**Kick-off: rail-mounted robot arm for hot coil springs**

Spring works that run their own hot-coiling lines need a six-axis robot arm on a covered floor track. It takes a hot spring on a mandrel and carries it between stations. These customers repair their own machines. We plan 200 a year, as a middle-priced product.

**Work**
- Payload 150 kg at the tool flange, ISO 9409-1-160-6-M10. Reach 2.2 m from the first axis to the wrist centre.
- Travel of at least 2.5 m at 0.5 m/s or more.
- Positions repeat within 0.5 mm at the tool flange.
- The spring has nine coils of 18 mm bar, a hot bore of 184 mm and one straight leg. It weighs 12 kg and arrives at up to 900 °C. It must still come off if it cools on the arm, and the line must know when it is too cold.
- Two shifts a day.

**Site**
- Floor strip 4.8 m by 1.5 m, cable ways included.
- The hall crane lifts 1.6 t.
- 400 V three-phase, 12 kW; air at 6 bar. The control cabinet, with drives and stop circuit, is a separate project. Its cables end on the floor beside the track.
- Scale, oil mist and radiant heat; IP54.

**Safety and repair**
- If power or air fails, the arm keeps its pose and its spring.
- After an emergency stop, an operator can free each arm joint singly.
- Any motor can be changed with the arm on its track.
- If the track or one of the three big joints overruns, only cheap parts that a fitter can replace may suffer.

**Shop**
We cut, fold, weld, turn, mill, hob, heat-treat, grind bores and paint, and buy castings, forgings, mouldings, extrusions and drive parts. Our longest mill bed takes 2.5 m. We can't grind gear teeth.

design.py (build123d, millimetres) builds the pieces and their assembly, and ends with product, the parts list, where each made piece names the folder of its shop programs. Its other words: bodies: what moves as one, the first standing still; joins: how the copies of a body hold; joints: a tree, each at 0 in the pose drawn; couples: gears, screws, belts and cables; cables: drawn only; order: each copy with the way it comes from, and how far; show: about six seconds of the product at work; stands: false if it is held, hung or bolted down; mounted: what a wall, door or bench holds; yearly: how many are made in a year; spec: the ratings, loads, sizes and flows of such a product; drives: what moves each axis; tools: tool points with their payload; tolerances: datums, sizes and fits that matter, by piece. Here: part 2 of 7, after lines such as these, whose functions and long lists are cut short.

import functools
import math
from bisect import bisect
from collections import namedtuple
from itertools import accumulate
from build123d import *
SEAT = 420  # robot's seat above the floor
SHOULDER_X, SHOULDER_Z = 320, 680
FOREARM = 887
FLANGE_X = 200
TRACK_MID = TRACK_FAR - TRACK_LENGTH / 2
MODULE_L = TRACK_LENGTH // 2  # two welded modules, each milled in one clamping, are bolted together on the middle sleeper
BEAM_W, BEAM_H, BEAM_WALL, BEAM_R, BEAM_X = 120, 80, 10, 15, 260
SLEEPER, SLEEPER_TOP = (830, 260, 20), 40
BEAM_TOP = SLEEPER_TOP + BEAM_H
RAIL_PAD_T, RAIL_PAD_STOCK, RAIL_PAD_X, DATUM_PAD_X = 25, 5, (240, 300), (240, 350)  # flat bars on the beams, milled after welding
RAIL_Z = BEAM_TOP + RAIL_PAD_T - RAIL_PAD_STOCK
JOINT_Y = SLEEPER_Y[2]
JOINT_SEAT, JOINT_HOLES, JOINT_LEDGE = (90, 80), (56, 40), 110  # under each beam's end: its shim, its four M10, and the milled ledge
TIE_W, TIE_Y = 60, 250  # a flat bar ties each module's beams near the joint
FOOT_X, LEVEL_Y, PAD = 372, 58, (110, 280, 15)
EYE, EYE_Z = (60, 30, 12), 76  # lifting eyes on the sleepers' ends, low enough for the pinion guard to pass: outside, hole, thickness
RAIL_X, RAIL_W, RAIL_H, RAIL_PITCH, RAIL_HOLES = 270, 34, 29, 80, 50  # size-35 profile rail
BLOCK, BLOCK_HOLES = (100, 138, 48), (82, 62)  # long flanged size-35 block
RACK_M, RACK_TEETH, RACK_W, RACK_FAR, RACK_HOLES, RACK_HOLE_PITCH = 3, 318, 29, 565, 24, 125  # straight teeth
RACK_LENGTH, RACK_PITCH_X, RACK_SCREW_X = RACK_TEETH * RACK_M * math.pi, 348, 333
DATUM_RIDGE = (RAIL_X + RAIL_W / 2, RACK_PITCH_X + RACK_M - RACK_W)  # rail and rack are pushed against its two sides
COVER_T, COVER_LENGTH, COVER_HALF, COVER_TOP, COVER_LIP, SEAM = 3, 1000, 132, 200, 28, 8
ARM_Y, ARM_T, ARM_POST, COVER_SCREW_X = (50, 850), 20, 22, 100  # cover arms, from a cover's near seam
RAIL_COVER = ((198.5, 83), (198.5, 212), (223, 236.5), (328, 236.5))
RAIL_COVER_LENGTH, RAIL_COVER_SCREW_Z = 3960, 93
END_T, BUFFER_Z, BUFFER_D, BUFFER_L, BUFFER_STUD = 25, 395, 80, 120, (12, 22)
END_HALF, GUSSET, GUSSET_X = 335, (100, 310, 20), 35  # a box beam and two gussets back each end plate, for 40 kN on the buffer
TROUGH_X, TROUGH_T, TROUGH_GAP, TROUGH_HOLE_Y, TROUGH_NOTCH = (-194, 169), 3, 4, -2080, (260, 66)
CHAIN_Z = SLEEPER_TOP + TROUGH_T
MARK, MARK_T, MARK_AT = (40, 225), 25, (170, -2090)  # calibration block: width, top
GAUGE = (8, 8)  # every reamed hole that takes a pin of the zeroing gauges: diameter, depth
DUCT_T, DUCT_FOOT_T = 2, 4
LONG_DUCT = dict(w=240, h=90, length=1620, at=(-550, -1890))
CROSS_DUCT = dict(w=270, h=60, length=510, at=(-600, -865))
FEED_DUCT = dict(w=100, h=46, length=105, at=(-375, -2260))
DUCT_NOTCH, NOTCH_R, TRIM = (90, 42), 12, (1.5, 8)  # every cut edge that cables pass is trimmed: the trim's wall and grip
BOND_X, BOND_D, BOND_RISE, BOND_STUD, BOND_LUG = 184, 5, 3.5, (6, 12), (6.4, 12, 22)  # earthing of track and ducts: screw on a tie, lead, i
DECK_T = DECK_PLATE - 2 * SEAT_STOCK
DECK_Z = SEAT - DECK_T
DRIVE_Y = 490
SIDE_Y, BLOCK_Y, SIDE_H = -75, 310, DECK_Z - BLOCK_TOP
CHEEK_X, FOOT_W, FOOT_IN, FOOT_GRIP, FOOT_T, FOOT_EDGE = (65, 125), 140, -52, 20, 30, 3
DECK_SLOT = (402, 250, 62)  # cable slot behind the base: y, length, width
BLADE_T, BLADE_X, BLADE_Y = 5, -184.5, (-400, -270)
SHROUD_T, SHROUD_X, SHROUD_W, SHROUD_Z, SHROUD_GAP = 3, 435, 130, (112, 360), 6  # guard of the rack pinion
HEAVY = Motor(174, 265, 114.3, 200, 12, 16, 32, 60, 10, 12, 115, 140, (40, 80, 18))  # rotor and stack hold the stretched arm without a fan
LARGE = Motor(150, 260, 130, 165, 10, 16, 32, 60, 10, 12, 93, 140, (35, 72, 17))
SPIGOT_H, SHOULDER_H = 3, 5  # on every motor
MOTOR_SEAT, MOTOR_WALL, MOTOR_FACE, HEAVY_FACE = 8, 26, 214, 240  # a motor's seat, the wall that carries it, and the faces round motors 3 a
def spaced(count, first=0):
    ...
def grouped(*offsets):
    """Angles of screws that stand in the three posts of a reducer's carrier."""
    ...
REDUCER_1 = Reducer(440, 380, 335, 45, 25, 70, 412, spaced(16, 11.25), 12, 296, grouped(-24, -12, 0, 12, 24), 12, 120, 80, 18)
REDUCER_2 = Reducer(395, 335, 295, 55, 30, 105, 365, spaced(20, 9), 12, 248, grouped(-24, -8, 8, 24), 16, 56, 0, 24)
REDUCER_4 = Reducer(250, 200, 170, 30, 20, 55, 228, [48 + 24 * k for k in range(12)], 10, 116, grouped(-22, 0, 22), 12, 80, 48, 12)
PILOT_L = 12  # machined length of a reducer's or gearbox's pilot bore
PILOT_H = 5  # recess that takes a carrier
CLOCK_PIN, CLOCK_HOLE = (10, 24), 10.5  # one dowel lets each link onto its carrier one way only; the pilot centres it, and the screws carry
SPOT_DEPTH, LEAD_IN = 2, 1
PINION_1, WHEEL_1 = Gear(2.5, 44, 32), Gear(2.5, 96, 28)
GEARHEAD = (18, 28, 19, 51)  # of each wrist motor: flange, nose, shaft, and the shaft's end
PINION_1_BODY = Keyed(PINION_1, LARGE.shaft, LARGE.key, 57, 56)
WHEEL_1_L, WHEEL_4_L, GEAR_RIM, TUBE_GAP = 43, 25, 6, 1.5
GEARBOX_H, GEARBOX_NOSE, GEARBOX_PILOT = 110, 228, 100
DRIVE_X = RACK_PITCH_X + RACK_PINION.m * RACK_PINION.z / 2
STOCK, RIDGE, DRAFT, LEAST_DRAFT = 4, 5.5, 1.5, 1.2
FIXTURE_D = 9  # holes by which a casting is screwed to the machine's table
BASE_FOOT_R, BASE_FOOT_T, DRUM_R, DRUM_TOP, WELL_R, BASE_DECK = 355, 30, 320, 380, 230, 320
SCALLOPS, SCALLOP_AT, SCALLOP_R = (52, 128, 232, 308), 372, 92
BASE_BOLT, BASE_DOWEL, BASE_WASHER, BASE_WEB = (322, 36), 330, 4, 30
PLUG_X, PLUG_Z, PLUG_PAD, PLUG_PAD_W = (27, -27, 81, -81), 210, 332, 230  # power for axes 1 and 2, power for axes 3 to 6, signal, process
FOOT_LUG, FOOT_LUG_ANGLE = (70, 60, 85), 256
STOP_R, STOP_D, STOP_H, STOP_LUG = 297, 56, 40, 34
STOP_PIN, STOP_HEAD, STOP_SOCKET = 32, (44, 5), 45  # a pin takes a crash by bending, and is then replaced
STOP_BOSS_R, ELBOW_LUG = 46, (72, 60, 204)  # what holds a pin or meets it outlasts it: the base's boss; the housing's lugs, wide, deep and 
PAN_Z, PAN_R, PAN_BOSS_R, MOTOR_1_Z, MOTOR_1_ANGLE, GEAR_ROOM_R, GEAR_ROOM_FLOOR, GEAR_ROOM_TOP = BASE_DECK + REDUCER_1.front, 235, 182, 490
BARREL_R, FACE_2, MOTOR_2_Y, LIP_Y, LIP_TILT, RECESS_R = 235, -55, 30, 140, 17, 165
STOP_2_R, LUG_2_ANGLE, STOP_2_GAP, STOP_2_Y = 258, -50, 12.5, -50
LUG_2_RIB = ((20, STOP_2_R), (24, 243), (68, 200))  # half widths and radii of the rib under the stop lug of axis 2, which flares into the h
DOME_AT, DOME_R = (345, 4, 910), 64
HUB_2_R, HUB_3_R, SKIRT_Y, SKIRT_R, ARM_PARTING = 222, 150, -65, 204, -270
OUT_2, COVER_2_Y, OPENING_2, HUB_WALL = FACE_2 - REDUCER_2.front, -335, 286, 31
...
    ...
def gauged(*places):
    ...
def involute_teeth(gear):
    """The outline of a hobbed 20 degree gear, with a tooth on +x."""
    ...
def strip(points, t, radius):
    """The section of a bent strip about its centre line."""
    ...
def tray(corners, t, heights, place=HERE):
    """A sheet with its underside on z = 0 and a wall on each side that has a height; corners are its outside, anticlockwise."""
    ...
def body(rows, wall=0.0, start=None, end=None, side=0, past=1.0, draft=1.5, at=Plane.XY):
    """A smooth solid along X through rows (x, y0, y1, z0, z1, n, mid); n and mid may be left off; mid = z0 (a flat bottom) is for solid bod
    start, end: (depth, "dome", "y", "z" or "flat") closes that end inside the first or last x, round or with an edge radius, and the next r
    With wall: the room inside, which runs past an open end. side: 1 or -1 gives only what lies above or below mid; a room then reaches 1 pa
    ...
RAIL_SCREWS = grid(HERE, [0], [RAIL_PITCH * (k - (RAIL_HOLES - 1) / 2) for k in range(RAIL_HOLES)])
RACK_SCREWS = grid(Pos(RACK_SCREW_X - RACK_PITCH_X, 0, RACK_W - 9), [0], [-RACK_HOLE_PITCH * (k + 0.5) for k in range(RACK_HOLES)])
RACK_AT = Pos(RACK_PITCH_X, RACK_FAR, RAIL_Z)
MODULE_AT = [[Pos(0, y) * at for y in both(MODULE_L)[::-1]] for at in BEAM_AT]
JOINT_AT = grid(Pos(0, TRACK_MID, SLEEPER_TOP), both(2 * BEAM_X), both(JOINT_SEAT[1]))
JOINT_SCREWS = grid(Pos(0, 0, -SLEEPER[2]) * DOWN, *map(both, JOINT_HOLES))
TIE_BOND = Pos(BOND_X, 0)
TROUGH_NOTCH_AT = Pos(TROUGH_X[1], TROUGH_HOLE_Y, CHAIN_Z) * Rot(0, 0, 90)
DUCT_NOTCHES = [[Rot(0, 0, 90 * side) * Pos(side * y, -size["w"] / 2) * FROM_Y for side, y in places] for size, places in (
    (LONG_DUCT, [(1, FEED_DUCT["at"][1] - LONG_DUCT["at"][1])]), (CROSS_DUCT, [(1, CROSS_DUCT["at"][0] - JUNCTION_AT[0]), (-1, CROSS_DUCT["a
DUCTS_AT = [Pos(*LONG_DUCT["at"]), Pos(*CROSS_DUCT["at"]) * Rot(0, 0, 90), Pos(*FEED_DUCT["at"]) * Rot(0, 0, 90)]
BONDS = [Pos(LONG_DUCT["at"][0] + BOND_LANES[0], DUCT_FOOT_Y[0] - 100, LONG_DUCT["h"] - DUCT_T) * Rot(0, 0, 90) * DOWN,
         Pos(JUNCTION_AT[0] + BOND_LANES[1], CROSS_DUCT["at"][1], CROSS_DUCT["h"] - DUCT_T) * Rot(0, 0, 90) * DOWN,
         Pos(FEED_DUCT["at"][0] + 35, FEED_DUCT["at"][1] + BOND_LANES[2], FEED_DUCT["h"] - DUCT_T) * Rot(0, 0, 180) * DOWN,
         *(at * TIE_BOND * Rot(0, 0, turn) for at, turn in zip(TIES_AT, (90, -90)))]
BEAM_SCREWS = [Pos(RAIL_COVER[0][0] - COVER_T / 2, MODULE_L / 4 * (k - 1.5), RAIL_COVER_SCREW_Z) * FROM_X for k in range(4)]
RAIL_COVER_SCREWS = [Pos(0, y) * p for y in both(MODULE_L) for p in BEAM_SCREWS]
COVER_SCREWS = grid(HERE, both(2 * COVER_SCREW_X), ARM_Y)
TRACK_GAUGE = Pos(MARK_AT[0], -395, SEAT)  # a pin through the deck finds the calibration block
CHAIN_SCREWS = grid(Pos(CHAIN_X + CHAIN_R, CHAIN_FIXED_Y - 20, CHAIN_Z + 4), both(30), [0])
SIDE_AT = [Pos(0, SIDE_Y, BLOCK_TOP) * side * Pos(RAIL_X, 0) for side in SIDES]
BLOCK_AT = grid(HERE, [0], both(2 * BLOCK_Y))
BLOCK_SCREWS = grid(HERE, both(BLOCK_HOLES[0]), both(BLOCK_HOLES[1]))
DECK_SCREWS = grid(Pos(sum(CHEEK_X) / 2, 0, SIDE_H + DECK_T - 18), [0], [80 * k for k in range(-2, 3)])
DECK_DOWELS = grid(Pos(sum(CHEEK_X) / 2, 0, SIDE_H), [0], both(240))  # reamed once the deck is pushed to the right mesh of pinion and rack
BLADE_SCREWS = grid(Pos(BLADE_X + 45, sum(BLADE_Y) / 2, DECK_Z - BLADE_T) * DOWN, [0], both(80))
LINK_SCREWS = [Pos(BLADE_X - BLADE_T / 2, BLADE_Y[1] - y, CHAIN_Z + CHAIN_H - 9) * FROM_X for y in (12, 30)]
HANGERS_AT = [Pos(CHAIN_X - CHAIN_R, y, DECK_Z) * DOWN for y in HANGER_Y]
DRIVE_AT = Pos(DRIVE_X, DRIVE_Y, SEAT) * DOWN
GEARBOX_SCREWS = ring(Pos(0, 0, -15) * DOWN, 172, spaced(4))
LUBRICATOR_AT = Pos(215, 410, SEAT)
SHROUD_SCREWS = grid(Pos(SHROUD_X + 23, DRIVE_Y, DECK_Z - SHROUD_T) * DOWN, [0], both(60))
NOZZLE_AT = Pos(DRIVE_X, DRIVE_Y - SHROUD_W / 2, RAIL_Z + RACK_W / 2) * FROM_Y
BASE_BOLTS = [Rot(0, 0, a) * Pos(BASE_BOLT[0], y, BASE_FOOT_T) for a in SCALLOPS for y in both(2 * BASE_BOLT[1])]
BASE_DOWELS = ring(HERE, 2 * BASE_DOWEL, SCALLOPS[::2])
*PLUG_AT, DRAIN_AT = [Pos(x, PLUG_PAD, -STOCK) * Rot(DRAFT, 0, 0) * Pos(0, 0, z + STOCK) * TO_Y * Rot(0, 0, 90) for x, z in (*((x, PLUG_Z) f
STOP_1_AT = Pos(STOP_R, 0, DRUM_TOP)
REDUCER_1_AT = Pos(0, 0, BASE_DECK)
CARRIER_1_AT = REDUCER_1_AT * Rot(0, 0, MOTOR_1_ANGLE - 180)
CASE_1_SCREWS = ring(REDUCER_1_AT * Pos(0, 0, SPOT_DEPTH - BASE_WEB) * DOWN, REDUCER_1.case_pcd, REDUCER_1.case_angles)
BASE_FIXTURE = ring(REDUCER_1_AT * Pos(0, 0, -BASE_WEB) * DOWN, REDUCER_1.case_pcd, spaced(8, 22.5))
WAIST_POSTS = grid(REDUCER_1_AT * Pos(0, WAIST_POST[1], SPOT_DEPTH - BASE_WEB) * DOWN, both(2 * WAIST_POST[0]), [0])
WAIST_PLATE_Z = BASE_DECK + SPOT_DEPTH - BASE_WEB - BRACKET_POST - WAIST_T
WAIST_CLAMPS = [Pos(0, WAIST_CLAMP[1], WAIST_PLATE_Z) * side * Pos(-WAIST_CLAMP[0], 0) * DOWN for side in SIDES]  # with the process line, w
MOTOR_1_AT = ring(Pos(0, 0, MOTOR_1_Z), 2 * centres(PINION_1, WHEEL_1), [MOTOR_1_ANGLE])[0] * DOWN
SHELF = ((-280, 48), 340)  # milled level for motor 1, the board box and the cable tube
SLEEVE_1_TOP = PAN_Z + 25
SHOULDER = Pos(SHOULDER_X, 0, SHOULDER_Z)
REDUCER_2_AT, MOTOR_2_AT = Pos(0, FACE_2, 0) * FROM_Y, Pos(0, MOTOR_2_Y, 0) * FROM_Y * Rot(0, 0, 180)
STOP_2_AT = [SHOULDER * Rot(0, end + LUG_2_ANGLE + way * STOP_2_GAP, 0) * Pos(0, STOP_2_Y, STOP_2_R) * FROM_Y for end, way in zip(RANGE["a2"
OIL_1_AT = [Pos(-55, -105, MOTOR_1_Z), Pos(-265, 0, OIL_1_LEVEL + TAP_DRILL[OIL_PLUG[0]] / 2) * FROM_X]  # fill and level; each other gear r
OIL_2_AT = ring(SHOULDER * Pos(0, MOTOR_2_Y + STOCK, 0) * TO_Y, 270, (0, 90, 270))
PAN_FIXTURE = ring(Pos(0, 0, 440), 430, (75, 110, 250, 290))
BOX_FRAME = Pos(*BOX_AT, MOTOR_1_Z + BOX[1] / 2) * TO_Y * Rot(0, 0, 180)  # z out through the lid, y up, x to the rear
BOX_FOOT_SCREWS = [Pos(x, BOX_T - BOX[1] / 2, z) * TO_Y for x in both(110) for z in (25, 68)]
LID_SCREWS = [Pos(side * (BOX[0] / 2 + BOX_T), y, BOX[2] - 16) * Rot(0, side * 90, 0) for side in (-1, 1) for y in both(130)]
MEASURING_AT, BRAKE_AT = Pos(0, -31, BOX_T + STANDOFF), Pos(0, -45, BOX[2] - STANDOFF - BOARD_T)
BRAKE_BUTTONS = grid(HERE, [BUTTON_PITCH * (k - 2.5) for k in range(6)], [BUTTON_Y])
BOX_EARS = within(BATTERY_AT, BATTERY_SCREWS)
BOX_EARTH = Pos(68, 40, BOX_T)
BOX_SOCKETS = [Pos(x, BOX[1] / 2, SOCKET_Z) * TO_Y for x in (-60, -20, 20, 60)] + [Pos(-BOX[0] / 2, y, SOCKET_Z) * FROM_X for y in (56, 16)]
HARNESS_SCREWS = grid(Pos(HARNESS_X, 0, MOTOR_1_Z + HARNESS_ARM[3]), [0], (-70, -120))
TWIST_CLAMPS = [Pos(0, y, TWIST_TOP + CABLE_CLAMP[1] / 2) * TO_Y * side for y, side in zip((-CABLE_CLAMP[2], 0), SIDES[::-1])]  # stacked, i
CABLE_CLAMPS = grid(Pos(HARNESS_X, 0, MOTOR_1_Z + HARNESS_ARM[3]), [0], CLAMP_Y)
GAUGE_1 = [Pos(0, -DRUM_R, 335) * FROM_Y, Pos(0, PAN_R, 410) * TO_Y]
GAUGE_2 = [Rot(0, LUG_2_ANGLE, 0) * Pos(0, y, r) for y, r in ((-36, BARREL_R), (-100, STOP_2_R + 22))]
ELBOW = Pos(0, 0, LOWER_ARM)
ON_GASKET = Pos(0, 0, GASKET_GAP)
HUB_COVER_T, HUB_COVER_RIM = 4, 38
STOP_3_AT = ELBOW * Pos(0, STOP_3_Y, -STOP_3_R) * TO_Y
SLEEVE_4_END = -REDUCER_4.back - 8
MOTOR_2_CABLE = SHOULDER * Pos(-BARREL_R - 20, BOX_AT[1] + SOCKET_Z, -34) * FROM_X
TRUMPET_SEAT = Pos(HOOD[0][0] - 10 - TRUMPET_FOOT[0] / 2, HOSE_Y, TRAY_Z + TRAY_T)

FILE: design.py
TRUMPET_SCREWS = grid(TRUMPET_SEAT * Pos(0, 0, -TRAY_T) * DOWN, *(both(size - 16) for size in TRUMPET_FOOT))
MANIFOLD_SCREWS = [Pos(HOOD[3][0] - 60, MANIFOLD_Y + y, MANIFOLD_Z) * FROM_X for y in both(60)]

CARRIER_4_AT = Pos(FACE_4 - FOREARM, 0, 0) * TO_X
ROOT_FIXTURE = ring(Pos(ROOT_X + ROOT_T, 0, 0) * TO_X, REDUCER_4.out_pcd, grouped(44, 76))
WRIST_SIDES = [HERE, Rot(180, 0, 0)]  # axis 5's drive, axis 6's drive
WRIST_SCREWS = [side * Pos(WRIST_X + WRIST_FLANGE_T, y, 83) * TO_X for side in WRIST_SIDES for y in (-90, -54, -18, 18)]
WRIST_DOWELS = [side * Pos(WRIST_X, y, 83) * TO_X for side, y in zip(WRIST_SIDES, (0, -36))]  # unlike, so that the wrist goes on one way
HATCH_FRAMES = [side * Pos(HATCH_X, HATCH_Y, 0) * FROM_Y for side in WRIST_SIDES]
HATCH_COVERS_AT = [at * ON_GASKET for at in HATCH_FRAMES]
HATCH_SCREWS = grid(HERE, both(78), both(60))
OIL_W_AT = [side * Pos(-160, 0, NECK[1] / 2 - 0.5) for side in WRIST_SIDES]
COVER_PLUG = Pos(COVER_PLUG_R, 0, COVER_CROWN)  # fills or drains a ring gear's room
HYPOID_AT = Pos(0, HYPOID_Y, HYPOID_Z) * TO_X
GEARHEAD_AT = Pos(WRIST_X - PLATE_T, MOTOR_W_Y, 0) * TO_X * Rot(0, 0, 90)
MOTOR_W_AT = GEARHEAD_AT * Pos(0, 0, -GEARHEAD[0])
HOLDER_SCREWS = [Pos(x * HOLDER_SQUARE / 2, y * HOLDER_SQUARE / 2, HOLDER_X[0] - SHIM - HOLDER_FLANGE[1]) * DOWN for x, y in ((1, 1), (1, -1), (-1, -1))]
WRIST_COVER_SCREWS = ring(Pos(0, 0, CHEEK_Y + 10), COVER_PCD, spaced(8, 33))
RING_SCREWS = ring(Pos(0, 0, RING_BACK), RING_PCD, spaced(8))
CARRIER_SCREWS = ring(Pos(0, 0, CARRIER_Y + 4), CARRIER_PCD, (25, 50, 160, 200, 310, 335))

TOOL = Pos(FLANGE_X, 0, 0) * TO_X  # z along the mandrel, x toward the spring's leg
DISC_SCREWS, DISC_DOWEL = ring(Pos(0, 0, ADAPTER_FLANGE), DISC_PCD, spaced(6, 45)), ring(HERE, DISC_PCD, [15])
FACE_SCREWS = ring(Pos(0, 0, PLATE_Z), ADAPTER_PCD, spaced(6))
MANDREL_SCREWS = ring(Pos(0, 0, FACE_Z + MANDREL_FLANGE[1]), MANDREL_PCD, spaced(6, 30))
CLAMP_AXIS = Pos(CLAMP_R + CLAMP[0], 0, CLAMP_TOP - CLAMP[2] / 2) * TO_X  # z outward, on the block's outer face
CYLINDER_AT = CLAMP_AXIS * Pos(0, 0, BARRIER_T)
CLAMP_SCREWS = grid(Pos(0, 0, CLAMP_TOP - CLAMP[2]) * DOWN, [LEG_R - 8], both(56))
CYLINDER_SCREWS = grid(CYLINDER_AT * Pos(0, 0, CYLINDER[1]), both(CYLINDER[2]), both(CYLINDER[2]))
HOSE_ARM_ANGLE, HOSE_ARM_R, HOSE_ARM_T = 75, 190, 12
HOSE_ARM_SCREWS = ring(Pos(0, 0, ADAPTER_FLANGE + HOSE_ARM_T), 172, (HOSE_ARM_ANGLE - 10, HOSE_ARM_ANGLE + 10))
VALVE_SCREWS = grid(Pos(0, 0, ADAPTER_L - 10) * DOWN, (-95, -65), [-130])
PYROMETER_AT = Pos(0, -152, FACE_Z)
PYROMETER_SCREWS = grid(PYROMETER_AT * Pos(0, 0, 8), both(52), [0])
SWIVEL_AT = ring(Pos(0, 0, ADAPTER_FLANGE), 2 * HOSE_ARM_R, [HOSE_ARM_ANGLE])[0] * DOWN


def motor_screws(motor, at):
    return ring(at * Pos(0, 0, -motor.flange) * DOWN, motor.pcd, spaced(4, 45))


def case_screws(r, at):
    return ring(at * Pos(0, 0, r.flange), r.case_pcd, r.case_angles)


def out_screws(r, at, grip):
    return ring(at * Pos(0, 0, r.front + grip), r.out_pcd, r.out_angles)


def clock_pin(r, at):
    return ring(at * Pos(0, 0, r.front), r.out_pcd, [60])


def hub_cover_screws(opening, at=HERE):
    return ring(at * Pos(0, 0, HUB_COVER_T), opening + HUB_COVER_RIM / 2, spaced(6))


def board_holes(size, at=HERE):
    return grid(at, (0, *both(size[0] - 10)), both(size[1] - 10))


OUT_1_SCREWS = ring(CARRIER_1_AT * Pos(0, 0, -REDUCER_1.back) * DOWN, REDUCER_1.out_pcd, REDUCER_1.out_angles)
WHEEL_1_SCREWS = ring(Pos(0, 0, SLEEVE_1_TOP + 28), (REDUCER_1.sun + REDUCER_1.tube) / 2 + 1, spaced(8))
WHEEL_4_SCREWS = ring(Pos(0, 0, SLEEVE_4_END - 18) * DOWN, (REDUCER_4.sun + REDUCER_4.tube) / 2 + 1, spaced(6))


# ---------------------------------------------------------------- track
def box_section(length, middle):
    prism(pad(BEAM_W, BEAM_H, BEAM_R), *both(length), middle)
    prism(pad(BEAM_W - 2 * BEAM_WALL, BEAM_H - 2 * BEAM_WALL, BEAM_R - BEAM_WALL), *both(length), middle, CUT)


def make_beam():
    """Its ends are alike, so that it serves on either side of either module."""
    with BuildPart() as part:
        box_section(MODULE_L, Pos(BEAM_X, 0, SLEEPER_TOP + BEAM_H / 2) * FROM_Y)
        tapped(sunk(BEAM_SCREWS, COVER_T), 6, BEAM_WALL, through=True)
        tapped([Pos(BEAM_X, y, SLEEPER_TOP) * p for y in both(MODULE_L - JOINT_SEAT[1]) for p in sunk(JOINT_SCREWS, SLEEPER[2])], 10, BEAM_WALL, through=True)
    return part.part


def make_end_beam():
    """Takes the buffer's moment to both beams, in torsion."""
    with BuildPart() as part:
        box_section(2 * BEAM_X + BEAM_W, FROM_Y)
    return part.part


def rail_holes():
    tapped(within(Pos(RAIL_X, -MODULE_L / 2, RAIL_Z), RAIL_SCREWS[RAIL_HOLES // 2:]), 8, RAIL_Z - BEAM_TOP, through=True)


def make_rail_pad():
    """Under the rail that is set parallel to the datum rail, by running the carriage over it."""
    with BuildPart() as part:
        block(RAIL_PAD_X, both(MODULE_L), (BEAM_TOP, RAIL_Z))
        rail_holes()
    return part.part


def make_datum_pad():
    """The seats and shoulders of rail and rack are milled in one pass."""
    with BuildPart() as part:
        block(DATUM_PAD_X, both(MODULE_L), (BEAM_TOP, RAIL_Z))
        block(DATUM_RIDGE, both(MODULE_L), (RAIL_Z, BEAM_TOP + RAIL_PAD_T))
        rail_holes()
        tapped(within(MODULE_AT[0][0].inverse() * RACK_AT, sunk(RACK_SCREWS[: MODULE_L // RACK_HOLE_PITCH], RACK_W - 9)), 8, RAIL_Z - BEAM_TOP, through=True)
    return part.part


def sleeper():
    prism(pad(*SLEEPER[:2], 10), 0, -SLEEPER[2])
    tapped(grid(HERE, both(2 * FOOT_X), both(2 * LEVEL_Y)), 24, SLEEPER[2], through=True)
    cleared(grid(HERE, both(2 * FOOT_X), [0]), 20, SLEEPER[2])  # the anchor pulls it down between the two levelling screws


def make_sleeper():
    with BuildPart() as part:
        sleeper()
    return part.part


def make_joint_sleeper():
    """The modules are lined up by a straightedge on their datum shoulders, and shimmed until their seats are level."""
    with BuildPart() as part:
        sleeper()
        block(both(JOINT_LEDGE), both(SLEEPER[1]), (-SHIM, 0), grid(HERE, both(2 * BEAM_X), [0]), CUT)
        cleared([Pos(0, -JOINT_Y, -SLEEPER_TOP) * at * p for at in JOINT_AT for p in JOINT_SCREWS], 12, SLEEPER[2])  # a size wide, for lining up
    return part.part


def make_cross_tie():
    with BuildPart() as part:
        block(both(2 * BEAM_X + BEAM_W), both(TIE_W), (-SLEEPER[2], 0))
        tapped([TIE_BOND], 6, SLEEPER[2], through=True)
    return part.part


def make_floor_pad():
    with BuildPart() as part:
        prism(pad(*PAD[:2], 10), 0, PAD[2])
        cleared([Pos(0, 0, PAD[2])], 20, PAD[2])
    return part.part


def make_lifting_eye():
    """Welded against the end of a sleeper."""
    outside, hole, t = EYE
    foot, half = SLEEPER_TOP - 15 - EYE_Z, outside / 2
    with BuildPart() as part:
        prism(outline([(foot, -half), (half, -half, half - 1), (half, half, half - 1), (foot, half)]), 0, t)
        disc(hole, 0, t, mode=CUT)
    return part.part


def make_end_plate():
    """It overlaps the beams' ends for a weld all round, and stays under the guide blocks' way onto the rails."""
    low, high = SLEEPER_TOP - 15, RAIL_Z - 5
    with BuildPart() as part:
        right = [(END_HALF, low), (END_HALF, high, 10), (130, high, 20), (55, BUFFER_Z + 50, 20)]
        prism(outline(right + [(-p[0], *p[1:]) for p in right[::-1]]), 0, -END_T)
        tapped([Pos(0, BUFFER_Z)], BUFFER_STUD[0], END_T, through=True)
    return part.part


def make_end_gusset():
    foot, height, t = GUSSET
    with BuildPart() as part:
        prism(outline([(0, 0), (foot, 0), (foot, t, 10), (t, height, 10), (0, height)]), *both(t))
    return part.part


def make_cover_arm():  # reaches over the energy chain
    top, root = COVER_TOP - COVER_T, RAIL_COVER[0][0] - 4
    with BuildPart() as part:
        prism(outline([(root, SLEEPER_TOP), (root, top - 35, 5), (125, top - 35, 5), (125, top), (-125, top), (-125, top - 25), (100, top - 67), (root - ARM_POST, top - 67, 8), (root - ARM_POST, SLEEPER_TOP)]), *both(ARM_T))
        tapped([Pos(x, top) * TO_Y for x in both(2 * COVER_SCREW_X)], 6, 12)
    return part.part


def notch(size, more=0):
    (w, h), r = size, NOTCH_R + more
    return outline([(-w / 2 - more, 0), (w / 2 + more, 0), (w / 2 + more, h + more, r), (-w / 2 - more, h + more, r)])


def trough(side):
    block(TROUGH_X, (side * TROUGH_GAP / 2, side * RAIL_COVER_LENGTH / 2), (SLEEPER_TOP, CHAIN_Z), Pos(0, TRACK_MID))


def make_trough():
    with BuildPart() as part:
        trough(-1)
        prism(notch(TROUGH_NOTCH), 0, -TROUGH_T, TROUGH_NOTCH_AT, CUT)
        drill(sunk(CHAIN_SCREWS, 4), CLINCH[6][0], TROUGH_T)
    return part.part


def make_plain_trough():
    with BuildPart() as part:
        trough(1)
    return part.part


def make_rail_cover():
    with BuildPart() as part:
        prism(strip(RAIL_COVER, COVER_T, 2 * COVER_T), *both(RAIL_COVER_LENGTH), FROM_Y)
        with BuildSketch(*sunk(RAIL_COVER_SCREWS, -1)):
            SlotOverall(10, CLEARANCE[6], rotation=90)
        extrude(amount=-COVER_T - 2, mode=CUT)
    return part.part


def make_middle_cover():
    x, z = COVER_HALF - COVER_T / 2, -COVER_T / 2
    with BuildPart() as part:
        prism(strip([(-x, -COVER_LIP), (-x, z), (x, z), (x, -COVER_LIP)], COVER_T, COVER_T), -SEAM / 2, SEAM / 2 - COVER_LENGTH, FROM_Y)
        cleared(COVER_SCREWS, 6, COVER_T)
    return part.part


def make_calibration_block():
    """Welded to the datum beam, it stands up between the covers."""
    (width, top), beam, foot = MARK, BEAM_X - BEAM_W / 2, RAIL_COVER[0][1] - 3
    left, right = MARK_AT[0] - width / 2, MARK_AT[0] + width / 2
    with BuildPart() as part:
        prism(outline([(beam, foot - 24), (beam, foot), (right, foot, 2), (right, top), (left, top), (left, foot + 30, 10), (right - 15, foot - 24, 5)]), *both(MARK_T), FROM_Y)
        gauged(Pos(MARK_AT[0], 0, top))
    return part.part


def duct(size, k):
    w, h, length = size["w"], size["h"], size["length"]
    x, z = (w - DUCT_T) / 2, h - DUCT_T / 2
    prism(strip([(-x, 0), (-x, z), (x, z), (x, 0)], DUCT_T, DUCT_T), *both(length), FROM_Y)
    for at in DUCT_NOTCHES[k]:
        prism(notch(DUCT_NOTCH), 0, -DUCT_T, at, CUT)
    drill([DUCTS_AT[k].inverse() * BONDS[k]], BOND_STUD[0], DUCT_T)


def make_long_duct():
    with BuildPart() as part:
        duct(LONG_DUCT, 0)
    return part.part


def make_cross_duct():
    with BuildPart() as part:
        duct(CROSS_DUCT, 1)
    return part.part


def make_feed_duct():
    with BuildPart() as part:
        duct(FEED_DUCT, 2)
    return part.part


def make_duct_foot():
    with BuildPart() as part:
        prism(strip([(DUCT_FOOT_T / 2, 85), (DUCT_FOOT_T / 2, DUCT_FOOT_T / 2), (42, DUCT_FOOT_T / 2)], DUCT_FOOT_T, DUCT_FOOT_T), *both(170), FROM_Y)
        cleared(grid(Pos(28, 0, DUCT_FOOT_T), [0], both(120)), 8, DUCT_FOOT_T)
    return part.part

# ---------------------------------------------------------------- carriage
@functools.cache
def side_frame_casting():
    across = Pos(CHEEK_X[0], 0, 0) * TO_X * Rot(0, 0, 90)  # x along the track, y up, z outward from the parting
    leg = (BLOCK_Y - FOOT_W / 2 - 8, BLOCK_Y + FOOT_W / 2 + 8)
    half = [(170, 95, 30), (leg[0], -STOCK - FOOT_EDGE), (leg[1], -STOCK - FOOT_EDGE), (465, 60, 20), (465, 105, 15), (200, SIDE_H + STOCK)]
    with BuildPart() as casting:
        prism(outline(half + [(-p[0], *p[1:]) for p in half[::-1]]), 0, CHEEK_X[1] - CHEEK_X[0], across, taper=DRAFT)
        for side in (-1, 1):
            prism(pad(FOOT_W + 8, FOOT_T + STOCK + FOOT_EDGE, 4), 0, FOOT_IN - CHEEK_X[0], across * Pos(side * BLOCK_Y, (FOOT_T - STOCK - FOOT_EDGE) / 2), taper=1)
            pocket = outline([(side * x, z, 10) for x, z in ((215, 92), (258, 22), (372, 22), (435, 72), (435, 92), (215, 152))])
            prism(pocket, CHEEK_X[1] - CHEEK_X[0], 30, across, CUT, taper=6)
    return casting.part


def make_side_frame():
    with BuildPart() as part:
        add(side_frame_casting())
        block(both(400), both(1000), (-20, -FOOT_EDGE), mode=CUT)
        block((-200, BLOCK[0] / 2), both(1000), (-FOOT_EDGE, 0), mode=CUT)  # leaves the edge that the guide blocks are pushed against
        block(both(400), both(1000), (SIDE_H, SIDE_H + 20), mode=CUT)
        cleared([at * p * Pos(0, 0, FOOT_GRIP) for at in BLOCK_AT for p in BLOCK_SCREWS], 10, FOOT_GRIP, counterbore=14)
        tapped(sunk(DECK_SCREWS, DECK_T - 18), 16, 32)
        drill(DECK_DOWELS, 12, 26, "reamed")
    return part.part


def make_deck():
    corners = [(-400, -270, 30), (-220, -420, 30), (220, -420, 30), (400, -270, 30), (400, 340, 40), (DRIVE_X + 105, DRIVE_Y - 70, 50), (DRIVE_X + 105, DRIVE_Y + 105, 70),
               (DRIVE_X - 85, DRIVE_Y + 105, 50), (DRIVE_X - 140, 470, 30), (-220, 470, 30), (-400, 270, 30)]
    with BuildPart() as part:
        prism(outline(corners), DECK_Z, SEAT)
        disc(440, DECK_Z, SEAT, mode=CUT)
        prism(pad(*DECK_SLOT[1:], DECK_SLOT[2] / 2 - 1), DECK_Z, SEAT, Pos(0, DECK_SLOT[0]), CUT)
        disc(GEARBOX_PILOT, 0, PILOT_L, DRIVE_AT, CUT)
        disc(GEARBOX_PILOT - 6, 0, DECK_T, DRIVE_AT, CUT)
        lead_in(GEARBOX_PILOT, DRIVE_AT * DOWN)
        cleared([side * p for side in SIDE_AT for p in DECK_SCREWS], 16, DECK_T - 18, counterbore=18)
        drill(sunk([side * p for side in SIDE_AT for p in DECK_DOWELS], -DECK_T), 12, DECK_T, "reamed through")
        tapped([Pos(p.position.X, p.position.Y, SEAT) for p in BASE_BOLTS], 24, DECK_T, through=True)
        drill(within(Pos(0, 0, SEAT), BASE_DOWELS), 20, DECK_T, "reamed through")
        tapped(sunk(within(DRIVE_AT, GEARBOX_SCREWS), 15), 10, 23)
        tapped(sunk(BLADE_SCREWS, BLADE_T) + HANGERS_AT, 8, 18)
        drill([TRACK_GAUGE], GAUGE[0], DECK_T, "reamed through")
        tapped([LUBRICATOR_AT], 12, 18)
        drill([LUBRICATOR_AT * Pos(0, 0, -DECK_T) * DOWN], 5, DECK_T - 18)  # takes the grease line
        tapped(sunk(SHROUD_SCREWS, SHROUD_T), 6, 12)
    return part.part


def make_chain_blade():
    with BuildPart() as part:
        prism(strip([(BLADE_X, CHAIN_Z + 8), (BLADE_X, DECK_Z - BLADE_T / 2), (BLADE_X + 65, DECK_Z - BLADE_T / 2)], BLADE_T, BLADE_T), -BLADE_Y[0], -BLADE_Y[1], FROM_Y)
        cleared(BLADE_SCREWS, 8, BLADE_T)
        cleared(LINK_SCREWS, 5, BLADE_T)
    return part.part


def make_pinion_guard():
    (low, high), half, middle = SHROUD_Z, SHROUD_W / 2, SHROUD_X - SHROUD_T / 2
    edge, top = RACK_PITCH_X + RACK_M + SHROUD_GAP, DECK_Z - SHROUD_T / 2
    with BuildPart() as part:
        depth = SHROUD_X - edge
        tray([(low, -half), (high, -half), (high, half), (low, half)], SHROUD_T, (depth, 0, depth, depth), Pos(SHROUD_X, DRIVE_Y, 0) * FROM_X)
        for side in (-1, 1):  # wings over the rack
            block((RACK_SCREW_X, edge), (side * half, side * (half - SHROUD_T)), (RAIL_Z + RACK_W + SHROUD_GAP, high), Pos(0, DRIVE_Y))
        prism(strip([(middle, high - 5), (middle, top), (middle + 38, top)], SHROUD_T, SHROUD_T), *both(90), Pos(0, DRIVE_Y) * FROM_Y)
        cleared(SHROUD_SCREWS, 6, SHROUD_T)
        drill([NOZZLE_AT], CLINCH[6][0], SHROUD_T)
    return part.part


def keyed_pinion(body):
    """Teeth at the far end, a hub that stops on the shaft's shoulder."""
    gear, bore, key, length, hub = body
    prism(involute_teeth(gear), length - gear.width, length)
    spin([(0, 0), (hub / 2 - 1, 0), (hub / 2, 1), (hub / 2, length - gear.width), (0, length - gear.width)])
    spin([(0, 0), (bore / 2 + 0.8, 0), (bore / 2, 0.8), (bore / 2, length), (0, length)], mode=CUT)
    keyway(bore, key, 0, length)


# ---------------------------------------------------------------- base
@functools.cache
def base_outside():
    top = DRUM_TOP + STOCK
    with BuildPart() as outside:
        spin([(0, -STOCK), (BASE_FOOT_R + 1, -STOCK), (BASE_FOOT_R, BASE_FOOT_T, 5), (DRUM_R + 6, BASE_FOOT_T, 6), (DRUM_R - 1, top, 9), (WELL_R + 2, top), (WELL_R, BASE_DECK + STOCK, 3), (0, BASE_DECK + STOCK)])
        for at in ring(HERE, 2 * SCALLOP_AT, SCALLOPS):
            spin([(0, BASE_FOOT_T), (SCALLOP_R, BASE_FOOT_T, 6), (SCALLOP_R + 8, top + 1), (0, top + 1)], at, CUT)
        prism(pad(PLUG_PAD_W, 60, 12), -STOCK, PLUG_Z + 40, Pos(0, PLUG_PAD - 30), taper=DRAFT)
        prism(pad(*FOOT_LUG[1::-1], 6), -STOCK, FOOT_LUG[2], Rot(0, 0, FOOT_LUG_ANGLE) * Pos(BASE_FOOT_R + 5 - FOOT_LUG[1] / 2, 0), taper=DRAFT)
        spin([(0, 0), (STOP_BOSS_R + 9, 0), (STOP_BOSS_R, top + 1), (0, top + 1)], Pos(STOP_R, 0) * Rot(0, 0, 180))
    return outside.part


@functools.cache
def base_core():
    bore, under, roof = REDUCER_1.pilot / 2, BASE_DECK - BASE_WEB, DRUM_TOP - 18
    with BuildPart() as core:
        spin([(0, -70), (DRUM_R - 10, -70), (DRUM_R - 6, -STOCK), (DRUM_R - 14, roof, 10), (WELL_R + 14, roof, 8), (WELL_R + 12, under, 8), (bore + 3, under), (bore + 2, BASE_DECK - PILOT_L),
              (bore - STOCK, BASE_DECK - PILOT_L), (bore - STOCK, BASE_DECK + STOCK), (bore - 2 * STOCK, DRUM_TOP + 30), (0, DRUM_TOP + 30)])
        for at in ring(HERE, 2 * SCALLOP_AT, SCALLOPS):
            spin([(0, -71), (SCALLOP_R + 15, -71), (SCALLOP_R + 11, -STOCK), (SCALLOP_R + 20, DRUM_TOP), (0, DRUM_TOP)], at, CUT)
        for angle in (22, 90, 158, 202, 270, 338):  # ribs
            prism(pad(100, 14, 3), roof + 2, under + 8, Rot(0, 0, angle) * Pos(275, 0), CUT, taper=DRAFT)
        prism(pad(2 * STOP_BOSS_R + 14, 2 * STOP_BOSS_R, 30), roof + 2, DRUM_TOP - STOP_SOCKET - 16, Pos(STOP_R + 14, 0), CUT, taper=3)
    return core.part


def make_base():
    with BuildPart() as part:
        add(base_outside())
        add(base_core(), mode=CUT)
        disc(3 * DRUM_R, 0, -20, mode=CUT)
        disc(3 * DRUM_R, DRUM_TOP, DRUM_TOP + 20, mode=CUT)
        disc(REDUCER_1.d + 8, 0, 2 * STOCK, REDUCER_1_AT, CUT)
        disc(REDUCER_1.pilot + EASE, -BASE_WEB, 0, REDUCER_1_AT, CUT)
        cleared(BASE_BOLTS, 24, BASE_FOOT_T)
        drill(sunk(BASE_DOWELS, -BASE_FOOT_T), 20, BASE_FOOT_T, "reamed through")
        lead_in(REDUCER_1.pilot + EASE, REDUCER_1_AT)
        seated(CASE_1_SCREWS, 12, BASE_WEB - SPOT_DEPTH)
        drill(BASE_FIXTURE, FIXTURE_D, BASE_WEB)
        spot_faced(WAIST_POSTS, SPACER[0] + 2, SPOT_DEPTH + 0.5)
        tapped(WAIST_POSTS, 8, 16)
        drill([STOP_1_AT], STOP_PIN, STOP_SOCKET + 1, "flat")
        tapped(PLUG_AT, 32, 42, through=True)
        tapped([DRAIN_AT], 12, 22, through=True)
        gauged(GAUGE_1[0])
    return part.part


STOP_PIN_PROFILE = [(0, -STOP_SOCKET), (STOP_PIN / 2 - 1.5, -STOP_SOCKET), (STOP_PIN / 2 - PLAY, 1.5 - STOP_SOCKET), (STOP_PIN / 2 - PLAY, STOP_H - STOP_HEAD[1]), (STOP_HEAD[0] / 2, STOP_H - STOP_HEAD[1]),
                    (STOP_HEAD[0] / 2, STOP_H - 1), (STOP_HEAD[0] / 2 - 1, STOP_H), (0, STOP_H)]


def make_stop_pin():
    """Bonded into its socket, down to the buffer that its head holds."""
    with BuildPart() as part:
        spin(STOP_PIN_PROFILE)
    return part.part


# ---------------------------------------------------------------- frame
def shoulder_shell(inset, low):
    """The shoulder barrel with the pedestal under it, closed toward motor 2 by a leaning, rounded face."""
    side = FROM_Y  # x forward, y up, z toward the lower arm
    r, front, top = BARREL_R - inset, SHOULDER_X + BARREL_R - inset, SHOULDER_Z + BARREL_R - inset
    rear = SHOULDER_X - r
    with BuildSketch() as sketch:
        with BuildLine():
            FilletPolyline((front, SHOULDER_Z), (front, 447 + inset), (rear, 447 + inset + 28 * bool(inset)), (rear, SHOULDER_Z), radius=70 - inset)
            ThreePointArc((rear, SHOULDER_Z), (SHOULDER_X, top), (front, SHOULDER_Z))
        make_face()
    with BuildPart() as shell:
        prism(sketch.sketch, 0, -300, side, taper=DRAFT)
        lip = Plane(SHOULDER * Pos(0, LIP_Y, 0) * Rot(LIP_TILT, 0, 0) * TO_Y * Pos(0, 0, -inset))
        split(bisect_by=lip, keep=Keep.BOTTOM)
        fillet(shell.faces().filter_by(GeomType.PLANE).sort_by(Axis(lip.origin, lip.z_dir))[-1].edges(), 50 - inset)
        prism(sketch.sketch, 0, low, side, taper=DRAFT)
    return shell.part


@functools.cache
def frame_outside():
    foot = PAN_Z - PILOT_H - 6
    with BuildPart() as outside:
        spin([(0, foot), (PAN_BOSS_R - 4, foot), (PAN_BOSS_R + 6, PAN_Z + 2), (PAN_R, PAN_Z + 6, 6), (PAN_R, 420, 6), (195, 432, 20), (153, MOTOR_1_Z + 7, 12), (0, MOTOR_1_Z + 7)])
        drafted_end(Pos(0, 0, PAN_Z - PILOT_H - RIDGE) * DOWN, 2 * PAN_BOSS_R + 10)
        drafted_end(Pos(0, 0, MOTOR_1_Z + RIDGE), 2 * PAN_BOSS_R)
        add(shoulder_shell(0, -STOP_2_Y + 2))
        drafted(pad(190, 104, 10), -135, 135, Pos(-170, 0, MOTOR_1_Z + STOCK + 4 - 52) * FROM_Y)  # carries motor 1 and the board box
        spin([(STOP_R - 31, DRUM_TOP), (STOP_R + 31, DRUM_TOP), (STOP_R + 31, DRUM_TOP + STOP_H + 12), (STOP_R - 31, DRUM_TOP + STOP_H + 3)], mode=CUT)  # clears the stop pin
        drafted(outline([(40, 412), (196, 412), (330, 470), (330, 620), (92, 620), (40, 480)]), -135, 50, FROM_Y)
        spin([(0, 0), (REDUCER_2.d / 2 + 6, 0), (REDUCER_2.d / 2 + 3, STOCK - FACE_2), (0, STOCK - FACE_2)], SHOULDER * FROM_Y)
        for at in STOP_2_AT:
            spin([(0, -90), (28, -90, 20), (37, STOP_2_Y), (34, 3), (0, 3)], at)
        root, tip, length = BARREL_RIB
        spin([(0, 0), (root, 0), (tip, length, tip - 1), (0, length)], Pos(SHOULDER_X + BARREL_R - 3, 0, STOP_2_AT[1].position.Z) * TO_Y * Rot(0, 0, 180))
        drafted(outline([(200, 402), (STOP_R + 24, 390, 8), (STOP_R + 24, 460), (200, 460)]), *both(STOP_LUG), FROM_Y, taper=3)  # meets the stop pin of axis 1
    return outside.part


@functools.cache
def shoulder_core():
    pocket = REDUCER_2.pilot / 2 - STOCK
    with BuildPart() as core:
        add(shoulder_shell(14, 22))
        spin([(0, -40), (pocket + 22, -40), (pocket + 20, MOTOR_2_Y + STOCK, 10), (0, MOTOR_2_Y + STOCK)], SHOULDER * TO_Y, CUT)
        for at in STOP_2_AT:
            disc(STOP_PIN + 24, -STOP_SOCKET - 10, 0, at, CUT)
        disc(60, -38, 10, Pos(*DOME_AT), CUT)
        spin([(0, -150), (pocket, -150), (pocket, FACE_2 + PILOT_L), (pocket + 6, FACE_2 + PILOT_L), (pocket + 6, MOTOR_2_Y - MOTOR_WALL, 6), (HEAVY.spigot / 2 - STOCK, MOTOR_2_Y - MOTOR_WALL), (HEAVY.spigot / 2 - STOCK, 50), (RECESS_R, 50), (RECESS_R, 280), (0, 280)], SHOULDER * TO_Y)
    return core.part


@functools.cache
def gear_core():
    with BuildPart() as core:
        spin([(0, PAN_Z - 80), (GEAR_ROOM_R, PAN_Z - 80), (GEAR_ROOM_R, GEAR_ROOM_FLOOR, 4), (176, GEAR_ROOM_FLOOR, 5), (157, GEAR_ROOM_TOP, 6), (REDUCER_1.tube / 2 - STOCK, GEAR_ROOM_TOP),
              (REDUCER_1.tube / 2 - STOCK, MOTOR_1_Z + 60), (0, MOTOR_1_Z + 60)])
        prism(pad(150, 234, 14), GEAR_ROOM_FLOOR, GEAR_ROOM_TOP, Pos(-172, 0))
        prism(pad(72, 170, 14), PAN_Z + 22, GEAR_ROOM_FLOOR, Pos(-211, 0))
        prism(pad(120, 150, 14), GEAR_ROOM_FLOOR, GEAR_ROOM_TOP, Pos(156, 42))
        spin([(0, -60), (LARGE.spigot / 2 - STOCK, -60), (LARGE.spigot / 2 - STOCK, 84, 8), (0, 84)], MOTOR_1_AT)
    return core.part


FRAME_MOUTHS = [(REDUCER_1.carrier + EASE, Pos(0, 0, PAN_Z - PILOT_H) * DOWN), (LARGE.spigot + EASE, MOTOR_1_AT * DOWN), (REDUCER_2.pilot, SHOULDER * REDUCER_2_AT), (HEAVY.spigot, SHOULDER * MOTOR_2_AT * DOWN)]


def make_frame():
    with BuildPart() as part:
        add(frame_outside())
        add([shoulder_core(), gear_core()], mode=CUT)
        disc(2 * PAN_BOSS_R + 10, PAN_Z - PILOT_H, PAN_Z - 20, mode=CUT)
        disc(REDUCER_1.carrier + EASE, PAN_Z - PILOT_H, PAN_Z, mode=CUT)
        prism(pad(SHELF[0][1] - SHELF[0][0], SHELF[1], 7), MOTOR_1_Z, MOTOR_1_Z + 20, Pos(sum(SHELF[0]) / 2, 0), CUT)
        disc(LARGE.spigot + EASE, 0, MOTOR_SEAT, MOTOR_1_AT, CUT)
        disc(REDUCER_1.tube, GEAR_ROOM_TOP - 2, MOTOR_1_Z, mode=CUT)
        disc(REDUCER_2.d + 20, 0, 10, SHOULDER * REDUCER_2_AT, CUT)
        disc(REDUCER_2.pilot, -PILOT_L - 1, 0, SHOULDER * REDUCER_2_AT, CUT)
        disc(HEAVY_FACE, -10, 0, SHOULDER * MOTOR_2_AT, CUT)
        disc(HEAVY.spigot, 0, MOTOR_WALL + 1, SHOULDER * MOTOR_2_AT, CUT)
        for d, mouth in FRAME_MOUTHS:
            lead_in(d, mouth)
        drill([p * DOWN for p in clock_pin(REDUCER_1, CARRIER_1_AT)], CLOCK_HOLE, CLOCK_PIN[1] / 2 + 6, "blind")
        tapped(sunk(HARNESS_SCREWS, HARNESS_ARM[3]), 8, 18)
        gauged(GAUGE_1[1], SHOULDER * GAUGE_2[0])
        tapped(sunk(OUT_1_SCREWS, REDUCER_1.back + REDUCER_1.front), 12, 28)
        tapped(sunk(motor_screws(LARGE, MOTOR_1_AT), LARGE.flange), 10, 17)
        tapped(sunk(motor_screws(HEAVY, SHOULDER * MOTOR_2_AT), HEAVY.flange), HEAVY.screw, 16, pitches=1.5)  # a bottoming tap leaves the wall to the oil room whole
        tapped(sunk(case_screws(REDUCER_2, SHOULDER * REDUCER_2_AT), REDUCER_2.flange), 12, 25)
        tapped(sunk(within(BOX_FRAME, BOX_FOOT_SCREWS), BOX_T), 6, 13)
        spot_faced(STOP_2_AT, STOP_D + 2, 16)
        drill(STOP_2_AT, STOP_PIN, STOP_SOCKET + 1, "flat")
        tapped(OIL_1_AT + OIL_2_AT, OIL_PLUG[0], 30, through=True)
        drill(PAN_FIXTURE, FIXTURE_D, 56)
        spot_faced([Pos(*DOME_AT)], 50, 8)
        tapped([Pos(*DOME_AT)], 20, 40, through=True)
        drill([MOTOR_2_CABLE], PLUG_WAY, 55)
    return part.part


DOME_PROFILE = [(4, -22), (8.5, -22), (10, -20.5), (10, 0), (24, 0), (24, 8), (DOME_R, 30, 40), (DOME_R, 128, 60), (0, 128), (0, 42.4), (4, 40)]


def make_breather_dome():
    """Caps the M20 lifting thread and vents the frame's dry hollow."""
    with BuildPart() as part:
        spin(DOME_PROFILE)
        drill([Pos(24, 0, 4) * TO_X], 3, 22)
    return part.part


def tube_profile(d, length):
    """Bonded oil-tight into its wall, up to the collar; a lip seal in the reducer's carrier closes on its far end, which is h11."""
    r, bore = d / 2, d / 2 - 4
    return [(bore + 1, 4), (r + 4, 4), (r + 4, 0), (r - 0.08, 0), (r - 0.08, 3 - length), (r - 1.2, -length), (bore + 1, -length), (bore, 1 - length), (bore, 3)]


TUBE_1_PROFILE = tube_profile(REDUCER_1.tube, MOTOR_1_Z - BASE_DECK + REDUCER_1.back + 4)
TUBE_4_PROFILE = tube_profile(REDUCER_4.tube, GEAR_CASE_L + REDUCER_4.front + 4)


def make_cable_tube_1():
    with BuildPart() as part:
        spin(TUBE_1_PROFILE)
    return part.part


def make_pinion_1():
    """This pair runs at 17 m/s under a light load: it is hobbed last, in steel that is already tempered, so that no quench distorts its flanks."""
    with BuildPart() as part:
        keyed_pinion(PINION_1_BODY)
    return part.part


def centre_gear(gear, r, length, screws, size):
    """Spigoted onto the end of a reducer's sun, which is at z = 0."""
    prism(involute_teeth(gear), length - gear.width, length)
    disc(r.sun + 2 * GEAR_RIM, -SPIGOT_H, length - gear.width)
    disc(r.sun, -SPIGOT_H, 0, mode=CUT)
    disc(r.tube + 2 * TUBE_GAP, 0, length, mode=CUT)
    cleared(screws, size, screws[0].position.Z, counterbore=length - screws[0].position.Z)


def make_centre_gear_1():
    with BuildPart() as part:
        centre_gear(WHEEL_1, REDUCER_1, WHEEL_1_L, within(Pos(0, 0, -SLEEVE_1_TOP), WHEEL_1_SCREWS), 8)
    return part.part


def make_harness_arm():
    """Carries the arm's two cables past the lower arm's hub."""
    start, end, width, t = HARNESS_ARM
    with BuildPart() as part:
        prism(pad(width, start - end, 10), MOTOR_1_Z, MOTOR_1_Z + t, Pos(HARNESS_X, (start + end) / 2))
        cleared(HARNESS_SCREWS, 8, t)
        tapped(CABLE_CLAMPS, 6, t, through=True)
    return part.part


def make_harness_plate():
    """Its clamps keep the twist of axis 1 off the base's sockets."""
    width, inner, outer = WAIST_PLATE
    with BuildPart() as part:
        prism(pad(width, outer - inner, 10), 0, WAIST_T, Pos(0, (inner + outer) / 2, WAIST_PLATE_Z))
        cleared(sunk(WAIST_POSTS, -BRACKET_POST - WAIST_T), 8, WAIST_T)
        tapped(WAIST_CLAMPS, 6, WAIST_T, through=True)
    return part.part


def make_harness_post():
    """Holds the cables high over the cable tube, so that they twist 333 degrees a metre at most."""
    y, z = -CABLE_CLAMP[2] - WAIST_T / 2, MOTOR_1_Z + HARNESS_ARM[3] + WAIST_T / 2
    with BuildPart() as part:
        prism(strip([(HARNESS_SCREWS[1].position.Y - 15, z), (y, z), (y, TWIST_TOP + CABLE_CLAMP[1])], WAIST_T, WAIST_T), *both(CABLE_CLAMP[0]), Plane.YZ.location)
        cleared(sunk(HARNESS_SCREWS, -WAIST_T), 8, WAIST_T)
        tapped(TWIST_CLAMPS[:1], 6, WAIST_T, through=True)
    return part.part


def make_board_box():
    with BuildPart() as part:
        tray([(-BOX[0] / 2, -BOX[1] / 2), (BOX[0] / 2, -BOX[1] / 2), (BOX[0] / 2, BOX[1] / 2), (-BOX[0] / 2, BOX[1] / 2)], BOX_T, [BOX[2] - 2 * BOX_T] * 4)
        cleared(BOX_FOOT_SCREWS, 6, BOX_T)
        drill(sunk(LID_SCREWS, BOX_T), CLINCH[4][0], BOX_T)
        drill(board_holes(MEASURING_BOARD, MEASURING_AT * Pos(0, 0, -STANDOFF)), 4.2, BOX_T)
        drill([*BOX_EARS, BOX_EARTH], CLINCH[4][0], BOX_T)
        drill(BOX_SOCKETS, SOCKET[0] + 0.4, BOX_T)
    return part.part


def make_box_lid():
    x, y = BOX[0] / 2 + BOX_T, BOX[1] / 2
    with BuildPart() as part:
        tray([(-x, -y), (x, -y), (x, y), (-x, y)], BOX_T, (0, 28, 0, 28), Pos(0, 0, BOX[2] + BOX_T) * DOWN)
        cleared(LID_SCREWS, 4, BOX_T)
        outside = BRAKE_AT * Pos(0, 0, BOARD_T + STANDOFF + BOX_T)
        drill(board_holes(BRAKE_BOARD, outside), 4.2, BOX_T)
        drill(within(outside, BRAKE_BUTTONS), 11, BOX_T)  # brake release buttons
    return part.part


def make_lid_gasket():
    t, width = LID_FOAM
    with BuildPart() as part:
        prism(pad(BOX[0] - 1, BOX[1], 4), 0, t)
        prism(pad(BOX[0] - 2 * width, BOX[1] - 2 * width, 4), 0, t, mode=CUT)
    return part.part


def bare_board(size):
    prism(pad(*size, BOARD_R), 0, BOARD_T)
    disc(BOARD_HOLE, 0, BOARD_T, board_holes(size), CUT)


def make_measuring_board():
    with BuildPart() as part:
        bare_board(MEASURING_BOARD)
    return part.part


def make_brake_board():
    with BuildPart() as part:
        bare_board(BRAKE_BOARD)
    return part.part


# ---------------------------------------------------------------- lower arm
ALONG_ARM = Plane((0, 0, 0), x_dir=(0, 0, 1), z_dir=(0, 1, 0))

@functools.cache
def lower_arm_outside():
    rows = [(*r, ARM_PARTING) for r in BEAM_ROWS]
    with BuildPart() as outside:
        add(body(rows, at=ALONG_ARM))
        spin([(0, COVER_2_Y - STOCK), (OPENING_2 / 2 + 24, COVER_2_Y - STOCK), (HUB_2_R, COVER_2_Y + 14, 36), (HUB_2_R + 1, ARM_PARTING), (HUB_2_R - 4, SKIRT_Y, 4), (0, SKIRT_Y)], TO_Y)
        spin([(0, COVER_3_Y - STOCK), (OPENING_3 / 2 + 22, COVER_3_Y - STOCK), (HUB_3_R - 1, COVER_3_Y + 10, 16), (HUB_3_R + 1, ARM_PARTING), (HUB_3_R - 1, OUT_3 + PILOT_H + STOCK, 3), (0, OUT_3 + PILOT_H + STOCK)], ELBOW * TO_Y)
        spin([(0, ARM_PARTING - 25), (26, ARM_PARTING - 25, 20), (27, ARM_PARTING), (21, SKIRT_Y - 1, 4), (0, SKIRT_Y - 1)], Rot(0, LUG_2_ANGLE, 0) * Pos(0, 0, STOP_2_R) * TO_Y)
        prism(outline([*LUG_2_RIB, *[(-w, r) for w, r in LUG_2_RIB[::-1]]]), ARM_PARTING, SKIRT_Y - 6, Rot(0, LUG_2_ANGLE, 0) * TO_Y * Rot(0, 0, 180), taper=1)
        drafted(pad(50, 40), -12, 80, Pos((Rot(0, LUG_2_ANGLE, 0) * Pos(0, 0, STOP_2_R)).position) * Pos(25, ARM_PARTING, 0) * TO_Y)  # ties the lug to the beam
        spin([(0, -30), (36, -30), (33, 3), (0, 3)], STOP_3_AT)
        land = OUT_2 + PILOT_H + STOCK
        spin([(0, OUT_2 - 2), (68, OUT_2 - 2), (72, land), (SKIRT_R - 2, land, 3), (SKIRT_R + 1, SKIRT_Y), (0, SKIRT_Y)], TO_Y, CUT)
        spin([(0, OUT_3 - 2), (60, OUT_3 - 2), (64, OUT_3 + PILOT_H + STOCK), (0, OUT_3 + PILOT_H + STOCK)], ELBOW * TO_Y, CUT)
    return outside.part


@functools.cache
def lower_arm_core():
    rows = [(*r, ARM_PARTING) for r in BEAM_ROWS]
    with BuildPart() as core:
        add(body(rows, 12, at=ALONG_ARM, past=-10))
        disc(2 * HUB_2_R, OUT_2 - HUB_WALL, 0, TO_Y, CUT)
        disc(2 * HUB_3_R - 20, OUT_3 - HUB_WALL, 0, ELBOW * TO_Y, CUT)
        disc(STOP_PIN + 24, -STOP_SOCKET - 10, 0, STOP_3_AT, CUT)
        for at, opening, face, wall, r in ((TO_Y, OPENING_2, COVER_2_Y, OUT_2 - HUB_WALL, HUB_2_R), (ELBOW * TO_Y, OPENING_3, COVER_3_Y, OUT_3 - HUB_WALL, HUB_3_R)):
            spin([(0, face - 70), (opening / 2, face - 70), (opening / 2, face + 18), (r - 14, face + 27, 12), (r - 16, wall, 8), (0, wall)], at)
    return core.part
